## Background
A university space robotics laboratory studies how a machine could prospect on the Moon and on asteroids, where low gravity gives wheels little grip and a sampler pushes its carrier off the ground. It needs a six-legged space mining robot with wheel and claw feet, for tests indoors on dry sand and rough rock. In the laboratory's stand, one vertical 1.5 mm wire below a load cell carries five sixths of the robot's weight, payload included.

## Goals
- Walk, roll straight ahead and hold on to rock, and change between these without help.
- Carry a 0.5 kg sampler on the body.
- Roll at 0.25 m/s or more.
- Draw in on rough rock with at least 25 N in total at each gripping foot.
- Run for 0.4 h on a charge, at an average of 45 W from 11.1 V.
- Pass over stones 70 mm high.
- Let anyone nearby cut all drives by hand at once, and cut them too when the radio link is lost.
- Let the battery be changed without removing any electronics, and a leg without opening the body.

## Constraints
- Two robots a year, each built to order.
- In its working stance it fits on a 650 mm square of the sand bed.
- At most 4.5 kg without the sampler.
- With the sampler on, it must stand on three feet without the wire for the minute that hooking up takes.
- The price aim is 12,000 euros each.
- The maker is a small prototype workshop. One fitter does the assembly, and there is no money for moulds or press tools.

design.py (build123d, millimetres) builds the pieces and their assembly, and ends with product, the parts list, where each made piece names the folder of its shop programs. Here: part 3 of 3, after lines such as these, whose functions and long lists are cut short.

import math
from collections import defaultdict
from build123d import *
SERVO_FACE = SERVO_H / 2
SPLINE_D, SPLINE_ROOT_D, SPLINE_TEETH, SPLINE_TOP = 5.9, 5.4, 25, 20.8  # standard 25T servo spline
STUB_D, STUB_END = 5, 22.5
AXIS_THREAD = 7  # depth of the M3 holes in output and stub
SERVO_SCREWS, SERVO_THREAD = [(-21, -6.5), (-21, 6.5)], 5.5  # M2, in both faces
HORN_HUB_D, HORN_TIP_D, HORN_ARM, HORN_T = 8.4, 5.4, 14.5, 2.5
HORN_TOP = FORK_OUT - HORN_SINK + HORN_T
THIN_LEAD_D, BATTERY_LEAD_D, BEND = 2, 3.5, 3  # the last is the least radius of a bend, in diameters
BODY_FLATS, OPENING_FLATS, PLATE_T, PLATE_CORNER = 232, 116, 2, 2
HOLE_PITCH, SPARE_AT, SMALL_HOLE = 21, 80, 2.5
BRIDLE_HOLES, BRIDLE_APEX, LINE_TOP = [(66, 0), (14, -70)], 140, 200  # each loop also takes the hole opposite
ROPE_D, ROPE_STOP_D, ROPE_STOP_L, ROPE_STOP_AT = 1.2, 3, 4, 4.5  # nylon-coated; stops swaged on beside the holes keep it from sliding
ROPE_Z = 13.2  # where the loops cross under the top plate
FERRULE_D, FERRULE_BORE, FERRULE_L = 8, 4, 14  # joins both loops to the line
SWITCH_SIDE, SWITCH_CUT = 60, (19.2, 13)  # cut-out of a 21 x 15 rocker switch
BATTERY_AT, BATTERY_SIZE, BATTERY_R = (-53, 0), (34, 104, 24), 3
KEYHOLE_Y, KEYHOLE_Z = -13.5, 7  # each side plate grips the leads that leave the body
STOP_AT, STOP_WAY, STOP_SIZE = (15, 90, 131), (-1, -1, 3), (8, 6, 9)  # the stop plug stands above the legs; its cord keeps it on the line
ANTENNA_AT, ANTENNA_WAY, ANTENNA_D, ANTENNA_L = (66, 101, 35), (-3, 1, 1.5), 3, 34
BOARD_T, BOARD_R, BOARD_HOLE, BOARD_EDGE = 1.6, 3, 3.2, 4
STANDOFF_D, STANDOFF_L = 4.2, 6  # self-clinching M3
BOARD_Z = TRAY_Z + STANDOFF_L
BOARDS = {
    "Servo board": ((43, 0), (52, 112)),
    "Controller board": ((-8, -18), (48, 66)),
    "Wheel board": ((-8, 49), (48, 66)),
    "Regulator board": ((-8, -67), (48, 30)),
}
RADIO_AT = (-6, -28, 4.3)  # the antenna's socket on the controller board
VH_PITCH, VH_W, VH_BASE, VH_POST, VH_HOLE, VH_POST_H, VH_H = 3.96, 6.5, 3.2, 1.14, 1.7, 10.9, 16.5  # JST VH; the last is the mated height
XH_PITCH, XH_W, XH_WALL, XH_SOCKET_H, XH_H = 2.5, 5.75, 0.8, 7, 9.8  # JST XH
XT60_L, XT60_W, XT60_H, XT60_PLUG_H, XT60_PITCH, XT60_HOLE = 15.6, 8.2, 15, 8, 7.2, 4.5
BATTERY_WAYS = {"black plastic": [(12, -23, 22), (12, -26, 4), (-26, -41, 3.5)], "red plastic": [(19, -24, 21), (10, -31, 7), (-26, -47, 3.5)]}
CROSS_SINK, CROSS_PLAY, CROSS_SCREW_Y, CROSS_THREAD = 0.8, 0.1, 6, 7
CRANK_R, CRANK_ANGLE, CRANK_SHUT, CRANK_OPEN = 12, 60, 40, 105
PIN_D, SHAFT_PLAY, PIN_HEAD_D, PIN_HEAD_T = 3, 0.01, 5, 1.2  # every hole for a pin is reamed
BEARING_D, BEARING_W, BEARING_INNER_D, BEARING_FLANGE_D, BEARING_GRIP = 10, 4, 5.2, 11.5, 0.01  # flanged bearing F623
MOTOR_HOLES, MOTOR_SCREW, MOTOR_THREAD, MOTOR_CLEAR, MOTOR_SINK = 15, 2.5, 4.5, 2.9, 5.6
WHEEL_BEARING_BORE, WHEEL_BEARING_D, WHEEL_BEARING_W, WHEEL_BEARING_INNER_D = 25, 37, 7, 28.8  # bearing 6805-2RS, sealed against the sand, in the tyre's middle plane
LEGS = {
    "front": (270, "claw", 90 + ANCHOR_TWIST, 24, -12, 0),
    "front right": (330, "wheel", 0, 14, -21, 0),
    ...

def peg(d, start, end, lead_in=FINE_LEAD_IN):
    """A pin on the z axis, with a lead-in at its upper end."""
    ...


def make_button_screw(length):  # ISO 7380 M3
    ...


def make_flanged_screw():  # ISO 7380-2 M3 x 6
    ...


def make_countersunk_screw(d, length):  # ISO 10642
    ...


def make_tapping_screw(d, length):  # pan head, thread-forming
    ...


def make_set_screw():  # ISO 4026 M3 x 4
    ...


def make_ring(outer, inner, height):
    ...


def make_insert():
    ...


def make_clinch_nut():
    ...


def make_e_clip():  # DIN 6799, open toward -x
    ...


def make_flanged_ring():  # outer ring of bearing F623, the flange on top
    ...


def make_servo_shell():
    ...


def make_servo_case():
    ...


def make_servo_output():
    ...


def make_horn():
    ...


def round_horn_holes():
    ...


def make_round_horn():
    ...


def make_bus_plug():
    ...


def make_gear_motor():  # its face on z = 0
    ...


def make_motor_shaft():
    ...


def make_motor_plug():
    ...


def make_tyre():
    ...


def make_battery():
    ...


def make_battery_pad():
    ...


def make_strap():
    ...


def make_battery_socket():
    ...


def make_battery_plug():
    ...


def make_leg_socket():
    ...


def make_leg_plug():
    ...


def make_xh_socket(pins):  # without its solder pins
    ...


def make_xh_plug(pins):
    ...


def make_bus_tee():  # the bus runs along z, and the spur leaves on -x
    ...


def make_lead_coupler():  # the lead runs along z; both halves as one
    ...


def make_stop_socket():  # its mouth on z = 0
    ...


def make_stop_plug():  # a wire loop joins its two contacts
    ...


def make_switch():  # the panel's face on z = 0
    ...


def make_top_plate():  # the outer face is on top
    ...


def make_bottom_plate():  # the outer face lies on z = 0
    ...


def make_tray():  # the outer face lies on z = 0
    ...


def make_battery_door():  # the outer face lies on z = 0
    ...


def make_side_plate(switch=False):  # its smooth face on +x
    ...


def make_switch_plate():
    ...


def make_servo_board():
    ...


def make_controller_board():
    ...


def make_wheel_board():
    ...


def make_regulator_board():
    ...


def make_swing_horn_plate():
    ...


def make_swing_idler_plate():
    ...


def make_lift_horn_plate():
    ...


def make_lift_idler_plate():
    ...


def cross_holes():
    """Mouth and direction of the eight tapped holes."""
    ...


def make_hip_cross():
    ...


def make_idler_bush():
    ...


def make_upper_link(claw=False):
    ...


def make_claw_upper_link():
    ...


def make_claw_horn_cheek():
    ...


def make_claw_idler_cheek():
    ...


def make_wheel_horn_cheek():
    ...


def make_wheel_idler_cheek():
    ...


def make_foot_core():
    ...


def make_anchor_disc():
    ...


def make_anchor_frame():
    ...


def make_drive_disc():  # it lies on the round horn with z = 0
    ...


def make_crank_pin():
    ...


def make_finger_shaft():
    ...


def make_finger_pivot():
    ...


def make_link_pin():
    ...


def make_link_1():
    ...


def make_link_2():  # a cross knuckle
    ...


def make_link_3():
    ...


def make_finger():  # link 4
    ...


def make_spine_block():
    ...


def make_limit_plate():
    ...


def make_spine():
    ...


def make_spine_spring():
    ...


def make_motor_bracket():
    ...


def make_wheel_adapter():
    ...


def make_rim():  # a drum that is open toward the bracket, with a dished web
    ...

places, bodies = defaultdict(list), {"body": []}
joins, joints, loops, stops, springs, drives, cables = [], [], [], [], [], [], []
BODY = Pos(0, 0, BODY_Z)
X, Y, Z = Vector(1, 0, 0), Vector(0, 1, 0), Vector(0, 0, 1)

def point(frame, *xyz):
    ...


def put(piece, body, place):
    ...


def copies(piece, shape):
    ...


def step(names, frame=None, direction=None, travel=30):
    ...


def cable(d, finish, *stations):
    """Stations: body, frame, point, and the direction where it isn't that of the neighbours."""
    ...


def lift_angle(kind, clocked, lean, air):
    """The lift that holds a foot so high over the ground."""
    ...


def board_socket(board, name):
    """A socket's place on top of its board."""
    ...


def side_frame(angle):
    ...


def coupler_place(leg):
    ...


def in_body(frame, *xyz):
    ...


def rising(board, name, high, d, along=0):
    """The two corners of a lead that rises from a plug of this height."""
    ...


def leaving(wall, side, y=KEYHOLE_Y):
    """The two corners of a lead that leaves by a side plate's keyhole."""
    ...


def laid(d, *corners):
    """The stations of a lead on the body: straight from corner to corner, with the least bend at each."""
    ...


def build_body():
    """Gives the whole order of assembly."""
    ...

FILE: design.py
def wire_body(inlet, panel):
    """The leads of battery, boards, switch, stop plug and antenna. Gives the steps of what sits on them."""
    def jumper(d, finish, one, other, high, *between, along=0):  # plugged before the tray goes in; drawn without their plugs
        a, b = ([in_body(board_socket(*end), along, 0, z) for z in (0, high + BEND * d + 1)] for end in (one, other))
        cable(d, finish, *laid(d, *a, *between, *reversed(b)))

    top = XT60_H + XT60_PLUG_H
    for x, (finish, corners) in zip((-XT60_PITCH / 2, XT60_PITCH / 2), BATTERY_WAYS.items()):
        cable(BATTERY_LEAD_D, finish, *laid(BATTERY_LEAD_D, *(in_body(inlet, x, 0, z) for z in (top, top + BEND * BATTERY_LEAD_D + 2)), *corners,
                                            (BATTERY_AT[0] + BATTERY_SIZE[0] / 2, *corners[-1][1:])))
    for along, finish in ((-VH_PITCH / 2, "black plastic"), (VH_PITCH / 2, "red plastic")):
        jumper(THIN_LEAD_D, finish, ("Servo board", "wheels"), ("Wheel board", "supply"), VH_H, along=along)
    jumper(THIN_LEAD_D, "red plastic", ("Servo board", "regulator"), ("Regulator board", "in"), XH_H)
    jumper(THIN_LEAD_D, "red plastic", ("Regulator board", "out"), ("Controller board", "supply"), XH_H, (-8, -50, 3))
    jumper(2.5, "yellow plastic", ("Controller board", "control"), ("Servo board", "control"), XH_H)
    jumper(1, "light grey plastic", ("Controller board", "wheels"), ("Wheel board", "control"), XH_H)
    wall = side_frame(SWITCH_SIDE)
    for pin, tab, corner in ((-0.5, -3.5, (46, 50, -2)), (-1.5, 3.5, (43, 47, -1))):
        cable(1.5, "red plastic", *laid(1.5, *rising("Servo board", "panel", XH_H, 1.5, pin * XH_PITCH), corner, *(in_body(panel, tab, 0, z) for z in (-27, -17))))

    stop, mast = (BODY * Plane(at, z_dir=heading).location for at, heading in ((STOP_AT, STOP_WAY), (ANTENNA_AT, ANTENNA_WAY)))
    socket, plug, antenna = put("Stop socket", "body", stop), put("Stop plug", "body", stop), put("Antenna", "body", mast)
    joins.append([plug, socket, "press"])
    cable(THIN_LEAD_D, "#7a1c1c plastic", *laid(THIN_LEAD_D, *rising("Servo board", "panel", XH_H, THIN_LEAD_D, XH_PITCH), (46, 46, 8), leaving(wall, 1, -KEYHOLE_Y)[0],
                                                in_body(wall, 16, -KEYHOLE_Y, KEYHOLE_Z), (40, 113, 24)),
          ("body", BODY, (30, 116, 62), Z * 6 - X - Y), ("body", stop, (0, 0, -STOP_SIZE[2]), Z))
    cable(THIN_LEAD_D, "black plastic", ("body", stop, (0, 0, STOP_SIZE[2]), Z), ("body", BODY, (5, 60, 166), -Y), ("body", BODY, (0, FERRULE_D / 2, BRIDLE_APEX), -Y - Z))
    cable(THIN_LEAD_D, "light grey plastic", *laid(THIN_LEAD_D, Vector(*BOARDS["Controller board"][0], BOARD_Z + BOARD_T) + RADIO_AT, (12, -51, -5), (24, -60, -5), (65, -60, -5),
                                                   (79, 28, -10), leaving(wall, 1)[0], in_body(wall, 16, KEYHOLE_Y, KEYHOLE_Z), *(in_body(mast, 0, 0, z) for z in (-9, 0))))
    couplers = [put("Lead coupler", "body", coupler_place(leg)) for leg in LEGS if LEGS[leg][1] == "wheel"]
    return [step(couplers, BODY, Z, 10), step(antenna, mast, Z, 10), step(socket, stop, Z, 10), step(plug, stop, Z, 10)]


def rig_bridle():
    """Two loops of rope that cross under the top plate, and the line. Gives the steps of their fittings."""
    mouth, fittings = BRIDLE_APEX - FERRULE_L, []
    for k, (x, y) in enumerate(BRIDLE_HOLES):
        out = Vector(x, y).normalized()
        stop = Vector(x, y, ROPE_Z) - out * ROPE_STOP_AT
        half = [out * ROPE_D + Z * BRIDLE_APEX, out * ROPE_D + Z * (mouth - 1), Vector(x, y, SERVO_FACE + 2 * PLATE_T), Vector(x, y, ROPE_Z), stop]
        for turn in (0, 180):
            cable(ROPE_D, "light grey plastic", *laid(ROPE_D, *[spot.rotate(Axis.Z, turn) for spot in half]))
            fittings.append(put("Rope stop", "body", BODY * Rot(0, 0, turn) * Plane(stop, z_dir=-out).location))
        cable(ROPE_D, "light grey plastic", *laid(ROPE_D, stop, *[(0, 0, ROPE_Z + ROPE_D)] * k, stop.rotate(Axis.Z, 180)))  # the same rope, on its way across
    cable(1.5, "steel", *laid(1.5, (0, 0, mouth), (0, 0, LINE_TOP)))  # cut off below the test stand's load cell
    return [step(fittings, BODY, -Z, 10), step(put("Ferrule", "body", BODY * Pos(0, 0, mouth)), BODY, Z, 20)]


def show():
    claws, wheels = ([leg for leg in LEGS if LEGS[leg][1] == kind] for kind in ("claw", "wheel"))
    heading = {"front right": -60, "rear": 0, "front left": 60}  # from each leg's radius

    def move(legs, **angles):
        return {f"{leg} {joint}": angle for leg in legs for joint, angle in angles.items()}

    def steer(legs):
        return {f"{leg} swing": heading.get(leg, 0) - LEGS[leg][3] for leg in legs}

    def set_down(leg):  # a raised foot goes to the ground and keeps its lean
        _, kind, clocked, _, lean, air = LEGS[leg]
        lower = lift_angle(kind, clocked, lean, air) - lift_angle(kind, clocked, lean, 0)
        return move([leg], lift=-lower, knee=lower)

    return [
        {"move": move(claws, swing=0, lift=30, knee=10, claw=CRANK_ANGLE - CRANK_OPEN), "seconds": 0.8},
        {"move": {**steer(claws), **move(claws, lift=30, knee=10, claw=CRANK_ANGLE - CRANK_SHUT)}, "seconds": 0.9},
        {"move": {**steer(claws), **move(claws, lift=0, knee=0, claw=0), **set_down("rear left")}, "seconds": 0.7},
        {"move": move(wheels, lift=35, knee=20), "seconds": 0.6},
        {"move": steer(wheels), "seconds": 0.9},
        {"move": move(wheels, lift=0, knee=0), "seconds": 0.6},
        {"move": move(claws, lift=30, knee=10), "seconds": 0.6},
        {"move": {f"{leg} wheel": -720 if leg == "rear" else 720 for leg in wheels}, "seconds": 1.4, "steady": True},
    ]


def made(folder, material, finish, **more):
    return {"folder": folder, "material": material, "finish": finish, **more}


def bought(name, material, finish, grams, **more):
    return {"bought": name, "material": material, "finish": finish, "grams": grams, **more}


def tapped(d, pitch, at, along, depth):
    return {"male": False, "d": d, "pitch": pitch, "from": list(at), "to": list(Vector(at) + Vector(along) * depth)}


if __name__ == "__main__":
    order = build_body()
    assembly = Compound(children=[
        *copies("Bottom plate", make_bottom_plate()),  # Bottom plate
        *copies("Clinch nut", make_clinch_nut()),  # Clinch nut
        *copies("Tray", make_tray()),  # Tray
        *copies("Battery door", make_battery_door()),  # Battery door
        *copies("Tray screw", make_button_screw(6)),  # Tray screw
        *copies("Top plate", make_top_plate()),  # Top plate
        *copies("Side plate", make_side_plate()),  # Side plate
        *copies("Switch plate", make_switch_plate()),  # Switch plate
        *copies("Insert", make_insert()),  # Insert
        *copies("Main switch", make_switch()),  # Main switch
        *copies("Standoff", make_ring(STANDOFF_D, 3, STANDOFF_L)),  # Standoff
        *copies("Servo board", make_servo_board()),  # Servo board
        *copies("Controller board", make_controller_board()),  # Controller board
        *copies("Wheel board", make_wheel_board()),  # Wheel board
        *copies("Regulator board", make_regulator_board()),  # Regulator board
        *copies("Board screw", make_button_screw(6)),  # Board screw
        *copies("Battery", make_battery()),  # Battery
        *copies("Battery pad", make_battery_pad()),  # Battery pad
        *copies("Battery strap", make_strap()),  # Battery strap
        *copies("Battery socket", make_battery_socket()),  # Battery socket
        *copies("Battery plug", make_battery_plug()),  # Battery plug
        *copies("Leg socket", make_leg_socket()),  # Leg socket
        *copies("Leg plug", make_leg_plug()),  # Leg plug
        *copies("Wheel socket", make_xh_socket(6)),  # Wheel socket
        *copies("Wheel plug", make_xh_plug(6)),  # Wheel plug
        *copies("Panel socket", make_xh_socket(4)),  # Panel socket
        *copies("Panel plug", make_xh_plug(4)),  # Panel plug
        *copies("Stop socket", make_stop_socket()),  # Stop socket
        *copies("Stop plug", make_stop_plug()),  # Stop plug
        *copies("Antenna", peg(ANTENNA_D, 0, ANTENNA_L)),  # Antenna
        *copies("Lead coupler", make_lead_coupler()),  # Lead coupler
        *copies("Bus tee", make_bus_tee()),  # Bus tee
        *copies("Rope stop", make_ring(ROPE_STOP_D, ROPE_D, ROPE_STOP_L)),  # Rope stop
        *copies("Ferrule", make_ring(FERRULE_D, FERRULE_BORE, FERRULE_L)),  # Ferrule
        *copies("Servo case", make_servo_case()),  # Servo case
        *copies("Servo shell", make_servo_shell()),  # Servo shell
        *copies("Servo output", make_servo_output()),  # Servo output
        *copies("Case screw", make_countersunk_screw(2, 6)),  # Case screw
        *copies("Bus plug", make_bus_plug()),  # Bus plug
        *copies("Horn", make_horn()),  # Horn
        *copies("Centre screw", make_button_screw(6)),  # Centre screw
        *copies("Stub screw", make_flanged_screw()),  # Stub screw
        *copies("Arm screw", make_countersunk_screw(2, 4)),  # Arm screw
        *copies("Idler bush", make_idler_bush()),  # Idler bush
        *copies("Hip cross", make_hip_cross()),  # Hip cross
        *copies("Swing horn plate", make_swing_horn_plate()),  # Swing horn plate
        *copies("Swing idler plate", make_swing_idler_plate()),  # Swing idler plate
        *copies("Lift horn plate", make_lift_horn_plate()),  # Lift horn plate
        *copies("Lift idler plate", make_lift_idler_plate()),  # Lift idler plate
        *copies("Hip screw", make_button_screw(8)),  # Hip screw
        *copies("Upper link", make_upper_link()),  # Upper link
        *copies("Claw upper link", make_claw_upper_link()),  # Claw upper link
        *copies("Foot core", make_foot_core()),  # Foot core
        *copies("Claw horn cheek", make_claw_horn_cheek()),  # Claw horn cheek
        *copies("Claw idler cheek", make_claw_idler_cheek()),  # Claw idler cheek
        *copies("Wheel horn cheek", make_wheel_horn_cheek()),  # Wheel horn cheek
        *copies("Wheel idler cheek", make_wheel_idler_cheek()),  # Wheel idler cheek
        *copies("Cheek screw", make_tapping_screw(2.9, 9.5)),  # Cheek screw
        *copies("Foot screw", make_tapping_screw(2.9, 16)),  # Foot screw
        *copies("Anchor disc", make_anchor_disc()),  # Anchor disc
        *copies("Anchor frame", make_anchor_frame()),  # Anchor frame
        *copies("Post screw", make_tapping_screw(3.5, 13)),  # Post screw

        *copies("Round horn", make_round_horn()),  # Round horn
        *copies("Drive disc", make_drive_disc()),  # Drive disc
        *copies("Disc screw", make_countersunk_screw(2, 6)),  # Disc screw
        *copies("Crank pin", make_crank_pin()),  # Crank pin
        *copies("Link 1", make_link_1()),  # Link 1
        *copies("Link 2", make_link_2()),  # Link 2
        *copies("Link 3", make_link_3()),  # Link 3
        *copies("Link pin", make_link_pin()),  # Link pin
        *copies("Bearing outer ring", make_flanged_ring()),  # Bearing outer ring
        *copies("Bearing inner ring", make_ring(BEARING_INNER_D, PIN_D, BEARING_W)),  # Bearing inner ring
        *copies("Finger shaft", make_finger_shaft()),  # Finger shaft
        *copies("Finger pivot", make_finger_pivot()),  # Finger pivot
        *copies("E-clip", make_e_clip()),  # E-clip
        *copies("Finger", make_finger()),  # Finger
        *copies("Spine block", make_spine_block()),  # Spine block
        *copies("Limit plate", make_limit_plate()),  # Limit plate
        *copies("Limit screw", make_tapping_screw(2.2, 9.5)),  # Limit screw
        *copies("Block screw", make_tapping_screw(2.2, 22)),  # Block screw
        *copies("Spine", make_spine()),  # Spine
        *copies("Spine spring", make_spine_spring()),  # Spine spring
        *copies("Motor bracket", make_motor_bracket()),  # Motor bracket
        *copies("Gear motor", make_gear_motor()),  # Gear motor
        *copies("Motor shaft", make_motor_shaft()),  # Motor shaft
        *copies("Motor screw", make_countersunk_screw(MOTOR_SCREW, 6)),  # Motor screw
        *copies("Motor plug", make_motor_plug()),  # Motor plug
        *copies("Wheel adapter", make_wheel_adapter()),  # Wheel adapter
        *copies("Set screw", make_set_screw()),  # Set screw
        *copies("Rim", make_rim()),  # Rim
        *copies("Wheel bearing outer ring", make_ring(WHEEL_BEARING_D, WHEEL_BEARING_INNER_D + 0.4, WHEEL_BEARING_W)),  # Wheel bearing outer ring
        *copies("Wheel bearing inner ring", make_ring(WHEEL_BEARING_INNER_D, WHEEL_BEARING_BORE, WHEEL_BEARING_W)),  # Wheel bearing inner ring
        *copies("Tyre", make_tyre()),  # Tyre
        *copies("Wheel screw", make_button_screw(6)),  # Wheel screw
    ])

    SERVO = "two-shaft serial bus servo 40 x 20 x 30, 11.1 V, 2.5 N m at 1.8 A stall, 345:1 metal gears, ball bearings, magnetic encoder"
    MOTOR = "gear motor 20 mm, 12 V, 90 rpm, 156:1, 0.25 N m, 0.95 N m at 1.6 A stall, Hall encoder, suppression capacitor"
    BEARING = "flanged ball bearing F623ZZ, 3 x 10 x 4"
    WHEEL_BEARING = "sealed ball bearing 6805-2RS, 25 x 37 x 7"
    BLACK, WHITE, ANODISED = "#232325 plastic", "#ecebe8 plastic", "#2b2b2e anodised"
    ALUMINIUM = "aluminium 6061-T6"

    product = {
        "name": "Six-legged space mining robot with wheel and claw feet",
        "yearly": 2,
        "pieces": {  # screws that go into metal are set with thread lock
            "Bottom plate": made("bottom_plate", "aluminium 5052-H32", "#4a4644 anodised"),
            "Clinch nut": {"bought": "CLINCH M3"},
            "Tray": made("tray", "aluminium 5052-H32", "#4a4644 anodised"),
            "Battery door": made("battery_door", "aluminium 5052-H32", "#4a4644 anodised"),
            "Tray screw": {"bought": "ISO7380 M3x6", "finish": "stainless steel"},
            "Top plate": made("top_plate", "aluminium 5052-H32", "aluminium"),
            "Side plate": made("side_plate", "PA12", "#3a3634 plastic"),
            "Switch plate": made("switch_plate", "PA12", "#3a3634 plastic"),
            "Insert": {"bought": "INSERT M2x4"},
            "Main switch": bought("rocker switch 21 x 15, 1-pole, 10 A", "PA6", "black plastic", 4),
            "Standoff": {"bought": "STANDOFF M3x6"},
            "Servo board": made("servo_board", "FR4", "black plastic"),
            "Controller board": made("controller_board", "FR4", "black plastic"),
            "Wheel board": made("wheel_board", "FR4", "black plastic"),
            "Regulator board": made("regulator_board", "FR4", "black plastic"),
            "Board screw": {"bought": "ISO7380 M3x6", "finish": "stainless steel"},
            "Battery": bought("lithium polymer battery 3S 11.1 V 2.2 Ah 25C, with protection board and thermistor", "lithium polymer", "black plastic", 185),
            "Battery pad": bought("self-adhesive foam tape 34 x 3, 104 long", "foam", "black rubber", 1.5),
            "Battery strap": bought("hook and loop strap 12 x 200", "fabric", "black plastic", 2, flexible=True),
            "Battery socket": bought("XT60 board connector, 30 A lasting, 60 A peak", "PA6", "#e0b420 plastic", 3.5),
            "Battery plug": bought("XT60 cable connector, 30 A lasting, 60 A peak", "PA6", "#e0b420 plastic", 3.5),
            "Leg socket": bought("board socket JST VH, 3 pins, 10 A", "PA6", "white plastic", 0.9),
            "Leg plug": bought("keyed plug JST VH, 3 pins, 10 A", "PA6", "white plastic", 1),
            "Wheel socket": bought("board socket JST XH, 6 pins, 3 A", "PA6", "white plastic", 0.6),
            "Wheel plug": bought("keyed plug JST XH, 6 pins, 3 A", "PA6", "white plastic", 0.6),
            "Panel socket": bought("board socket JST XH, 4 pins, 3 A", "PA6", "white plastic", 0.4),
            "Panel plug": bought("keyed plug JST XH, 4 pins, 3 A", "PA6", "white plastic", 0.4),
            "Stop socket": bought("keyed 2-pin cable socket XH, 3 A", "PA6", "white plastic", 0.5),
            "Stop plug": bought("keyed 2-pin loop plug XH with a cord, 3 A", "PA6", "white plastic", 0.5),
            "Antenna": bought("sleeve dipole 2.4 GHz on 350 mm of coaxial lead with U.FL plug", "PA6", "light grey plastic", 1),
            "Lead coupler": bought("mated pair of keyed 6-pin cable connectors, 1.5 mm pitch, 2 A", "PA6", "white plastic", 0.6),
            "Bus tee": bought("crimped three-core tee splice in glue-lined shrink sleeve, 10 A", "PA6", "black plastic", 0.3),
            "Rope stop": bought("swaged stop sleeve for 1.2 mm coated wire rope", "copper", "zinc steel", 0.2),
            "Ferrule": bought("swaged wire rope ferrule 8 x 14", "aluminium", "aluminium", 1.4),
            "Servo case": bought(SERVO, "PA6-GF30", "black plastic", 47, threads=[
                tapped(3, 0.5, (0, 0, -STUB_END), Z, AXIS_THREAD),
                *(tapped(2, 0.4, (x, y, s * SERVO_FACE), -Z * s, SERVO_THREAD) for x, y in SERVO_SCREWS for s in (-1, 1))]),
            "Servo shell": bought(SERVO, "aluminium", "#b0185a paint", 5),
            "Servo output": bought(SERVO, "steel", "steel", 4, threads=[tapped(3, 0.5, (0, 0, SPLINE_TOP), -Z, AXIS_THREAD)]),
            "Case screw": {"bought": "ISO10642 M2x6", "finish": "stainless steel"},
            "Bus plug": bought("keyed 3-pin feed-through servo bus plug, 5 A, on the unbroken lead", "PA6", "grey plastic", 0.3),
            "Horn": bought("single-arm servo horn, 25-tooth spline", "aluminium", "black paint", 1, threads=[tapped(2, 0.4, (HORN_ARM, 0, HORN_TOP), -Z, HORN_T)]),
            "Centre screw": {"bought": "ISO7380 M3x6", "finish": "stainless steel"},
            "Stub screw": bought("flanged button head screw M3 x 6, ISO 7380-2, thread lock", "stainless steel", "stainless steel", 0.6,
                                 threads=[{**tapped(3, 0.5, (0, 0, 0), -Z, 6), "male": True}]),
            "Arm screw": {"bought": "ISO10642 M2x4", "finish": "stainless steel"},
            "Idler bush": made("idler_bush", "acetal (POM)", "black plastic"),
            "Hip cross": made("hip_cross", ALUMINIUM, ANODISED, threads=[tapped(3, 0.5, at, along, CROSS_THREAD) for at, along in cross_holes()]),
            "Swing horn plate": made("swing_horn_plate", ALUMINIUM, ANODISED),
            "Swing idler plate": made("swing_idler_plate", ALUMINIUM, ANODISED),
            "Lift horn plate": made("lift_horn_plate", ALUMINIUM, ANODISED),
            "Lift idler plate": made("lift_idler_plate", ALUMINIUM, ANODISED),
            "Hip screw": {"bought": "ISO7380 M3x8", "finish": "stainless steel"},
            "Upper link": made("upper_link", "PA12", WHITE),
            "Claw upper link": made("claw_upper_link", "PA12", WHITE),
            "Foot core": made("foot_core", "PA12", WHITE),
            "Claw horn cheek": made("claw_horn_cheek", "PA12", WHITE),
            "Claw idler cheek": made("claw_idler_cheek", "PA12", WHITE),
            "Wheel horn cheek": made("wheel_horn_cheek", "PA12", WHITE),
            "Wheel idler cheek": made("wheel_idler_cheek", "PA12", WHITE),
            "Cheek screw": {"bought": "TAPPING 2.9x9.5", "finish": "blackened steel"},
            "Foot screw": {"bought": "TAPPING 2.9x16"},
            "Anchor disc": made("anchor_disc", "PA12", BLACK),
            "Anchor frame": made("anchor_frame", "PA12", BLACK),
            "Post screw": {"bought": "TAPPING 3.5x13", "finish": "stainless steel"},
            "Round horn": bought("round servo horn 20 mm, 25-tooth spline", "aluminium", "black paint", 2.2,
                                 threads=[tapped(2, 0.4, (x, y, HORN_TOP), -Z, HORN_T) for x, y in round_horn_holes()]),
            "Drive disc": made("drive_disc", ALUMINIUM, ANODISED),
            "Disc screw": {"bought": "ISO10642 M2x6", "finish": "stainless steel"},
            "Crank pin": made("crank_pin", "stainless steel 303", "stainless steel"),
            "Link 1": made("link_1", ALUMINIUM, ANODISED),
            "Link 2": made("link_2", "PA12", BLACK),
            "Link 3": made("link_3", ALUMINIUM, ANODISED),
            "Link pin": made("link_pin", "stainless steel 303", "stainless steel"),
            "Bearing outer ring": bought(BEARING, "bearing steel 100Cr6", "steel", 1.4),
            "Bearing inner ring": bought(BEARING, "bearing steel 100Cr6", "steel", 0.4),
            "Finger shaft": made("finger_shaft", "stainless steel 303", "stainless steel"),
            "Finger pivot": made("finger_pivot", "stainless steel 303", "stainless steel"),
            "E-clip": {"bought": "DIN6799 2.3"},
            "Finger": made("finger", "PA12", BLACK),
            "Spine block": made("spine_block", "resin", WHITE),
            "Limit plate": made("limit_plate", "acetal (POM)", WHITE),
            "Limit screw": {"bought": "TAPPING 2.2x9.5"},
            "Block screw": {"bought": "TAPPING 2.2x22"},
            "Spine": made("spine", "stainless steel 420", "stainless steel"),
            "Spine spring": made("spine_spring", "spring steel", "steel"),
            "Motor bracket": made("motor_bracket", "PA12", BLACK),
            "Gear motor": bought(MOTOR, "steel", "black plastic", 47, threads=[tapped(MOTOR_SCREW, 0.45, (x, 0, 0), -Z, MOTOR_THREAD) for x in (-MOTOR_HOLES / 2, MOTOR_HOLES / 2)]),
            "Motor shaft": bought(MOTOR, "steel", "steel", 2),
            "Motor screw": {"bought": "ISO10642 M2.5x6"},
            "Motor plug": bought("keyed 6-pin plug XH, 3 A", "PA6", "white plastic", 0.6),
            "Wheel adapter": made("wheel_adapter", "brass C360", "brass"),
            "Set screw": {"bought": "ISO4026 M3x4"},
            "Rim": made("rim", "PA12", BLACK),
            "Wheel bearing outer ring": bought(WHEEL_BEARING, "bearing steel 100Cr6", "blackened steel", 15),
            "Wheel bearing inner ring": bought(WHEEL_BEARING, "bearing steel 100Cr6", "steel", 7),
            "Tyre": bought("rubber tyre 80 x 32 with foam insert, for a 56 mm rim", "rubber", "black rubber", 38),
            "Wheel screw": {"bought": "ISO7380 M3x6"},
        },
        "bodies": bodies,
        "joins": joins,
        "joints": joints,
        "loops": loops,
        "stops": stops,
        "springs": springs,
        "drives": drives,
        "tools": [{"on": "Top plate-1", "at": point(BODY, SPARE_AT, 0, SERVO_FACE + PLATE_T), "payload_kg": 0.5}],
        "balances": True,
        # The controller keeps the legs off the body and off each other: at the ends of swing and lift they could meet.
        # Rails. Battery: 11.1 V, 55 A at most, by two 14 AWG silicone leads and the XT60 to the servo board.
        #   Drive rail: 11.1 V behind a 40 A blade fuse and a 50 A relay; 14 A with all 24 drives at rated torque, 41 A if all stall.
        #   Logic: a 2 A fuse of its own at the inlet, main switch (two leads), regulator board, 5 V 2 A; 3.3 V is made on the controller, servo and wheel boards.
        # Stop: the relay's coil lies in series with the main switch, the stop plug (a two-core lead) and the controller's watchdog.
        #   Switching off, pulling the plug, a stop by radio, a lost link or a hung program each open the contact and cut all 24 drives.
        # Each leg: an 8 A fuse, a 10 A socket and one 20 AWG three-wire bus (7.2 A at most) to the 5 A plugs of the swing, lift and knee servos
        #   (0.6 A each at rated torque, 1.8 A at stall; driver, encoder and overload cut-out are in the servo). No brakes or fans.
        #   A claw is fed on from the knee servo's second socket (3.6 A at most in the knee's plug), and its torque limit is set to the rated torque.
        # Wheels: a 5 A fuse and two 18 AWG leads to the wheel board. Each has an H-bridge (limit 1 A, which gives the peak of 0.6 N m),
        #   a resettable fuse that holds the rated 0.45 A, and one six-wire lead for motor and Hall encoder.
        # Controller: seven wires to the servo board (bus, relay, battery volts), a 14-way ribbon to the wheel board, a coaxial lead to the antenna;
        #   the inertial sensor is on it.
        "cables": cables,
        "order": order,
        "show": show(),
        "spec": {"grams": 3900, "volts": 11.1, "watts": 45, "run_hours": 0.4},
    }
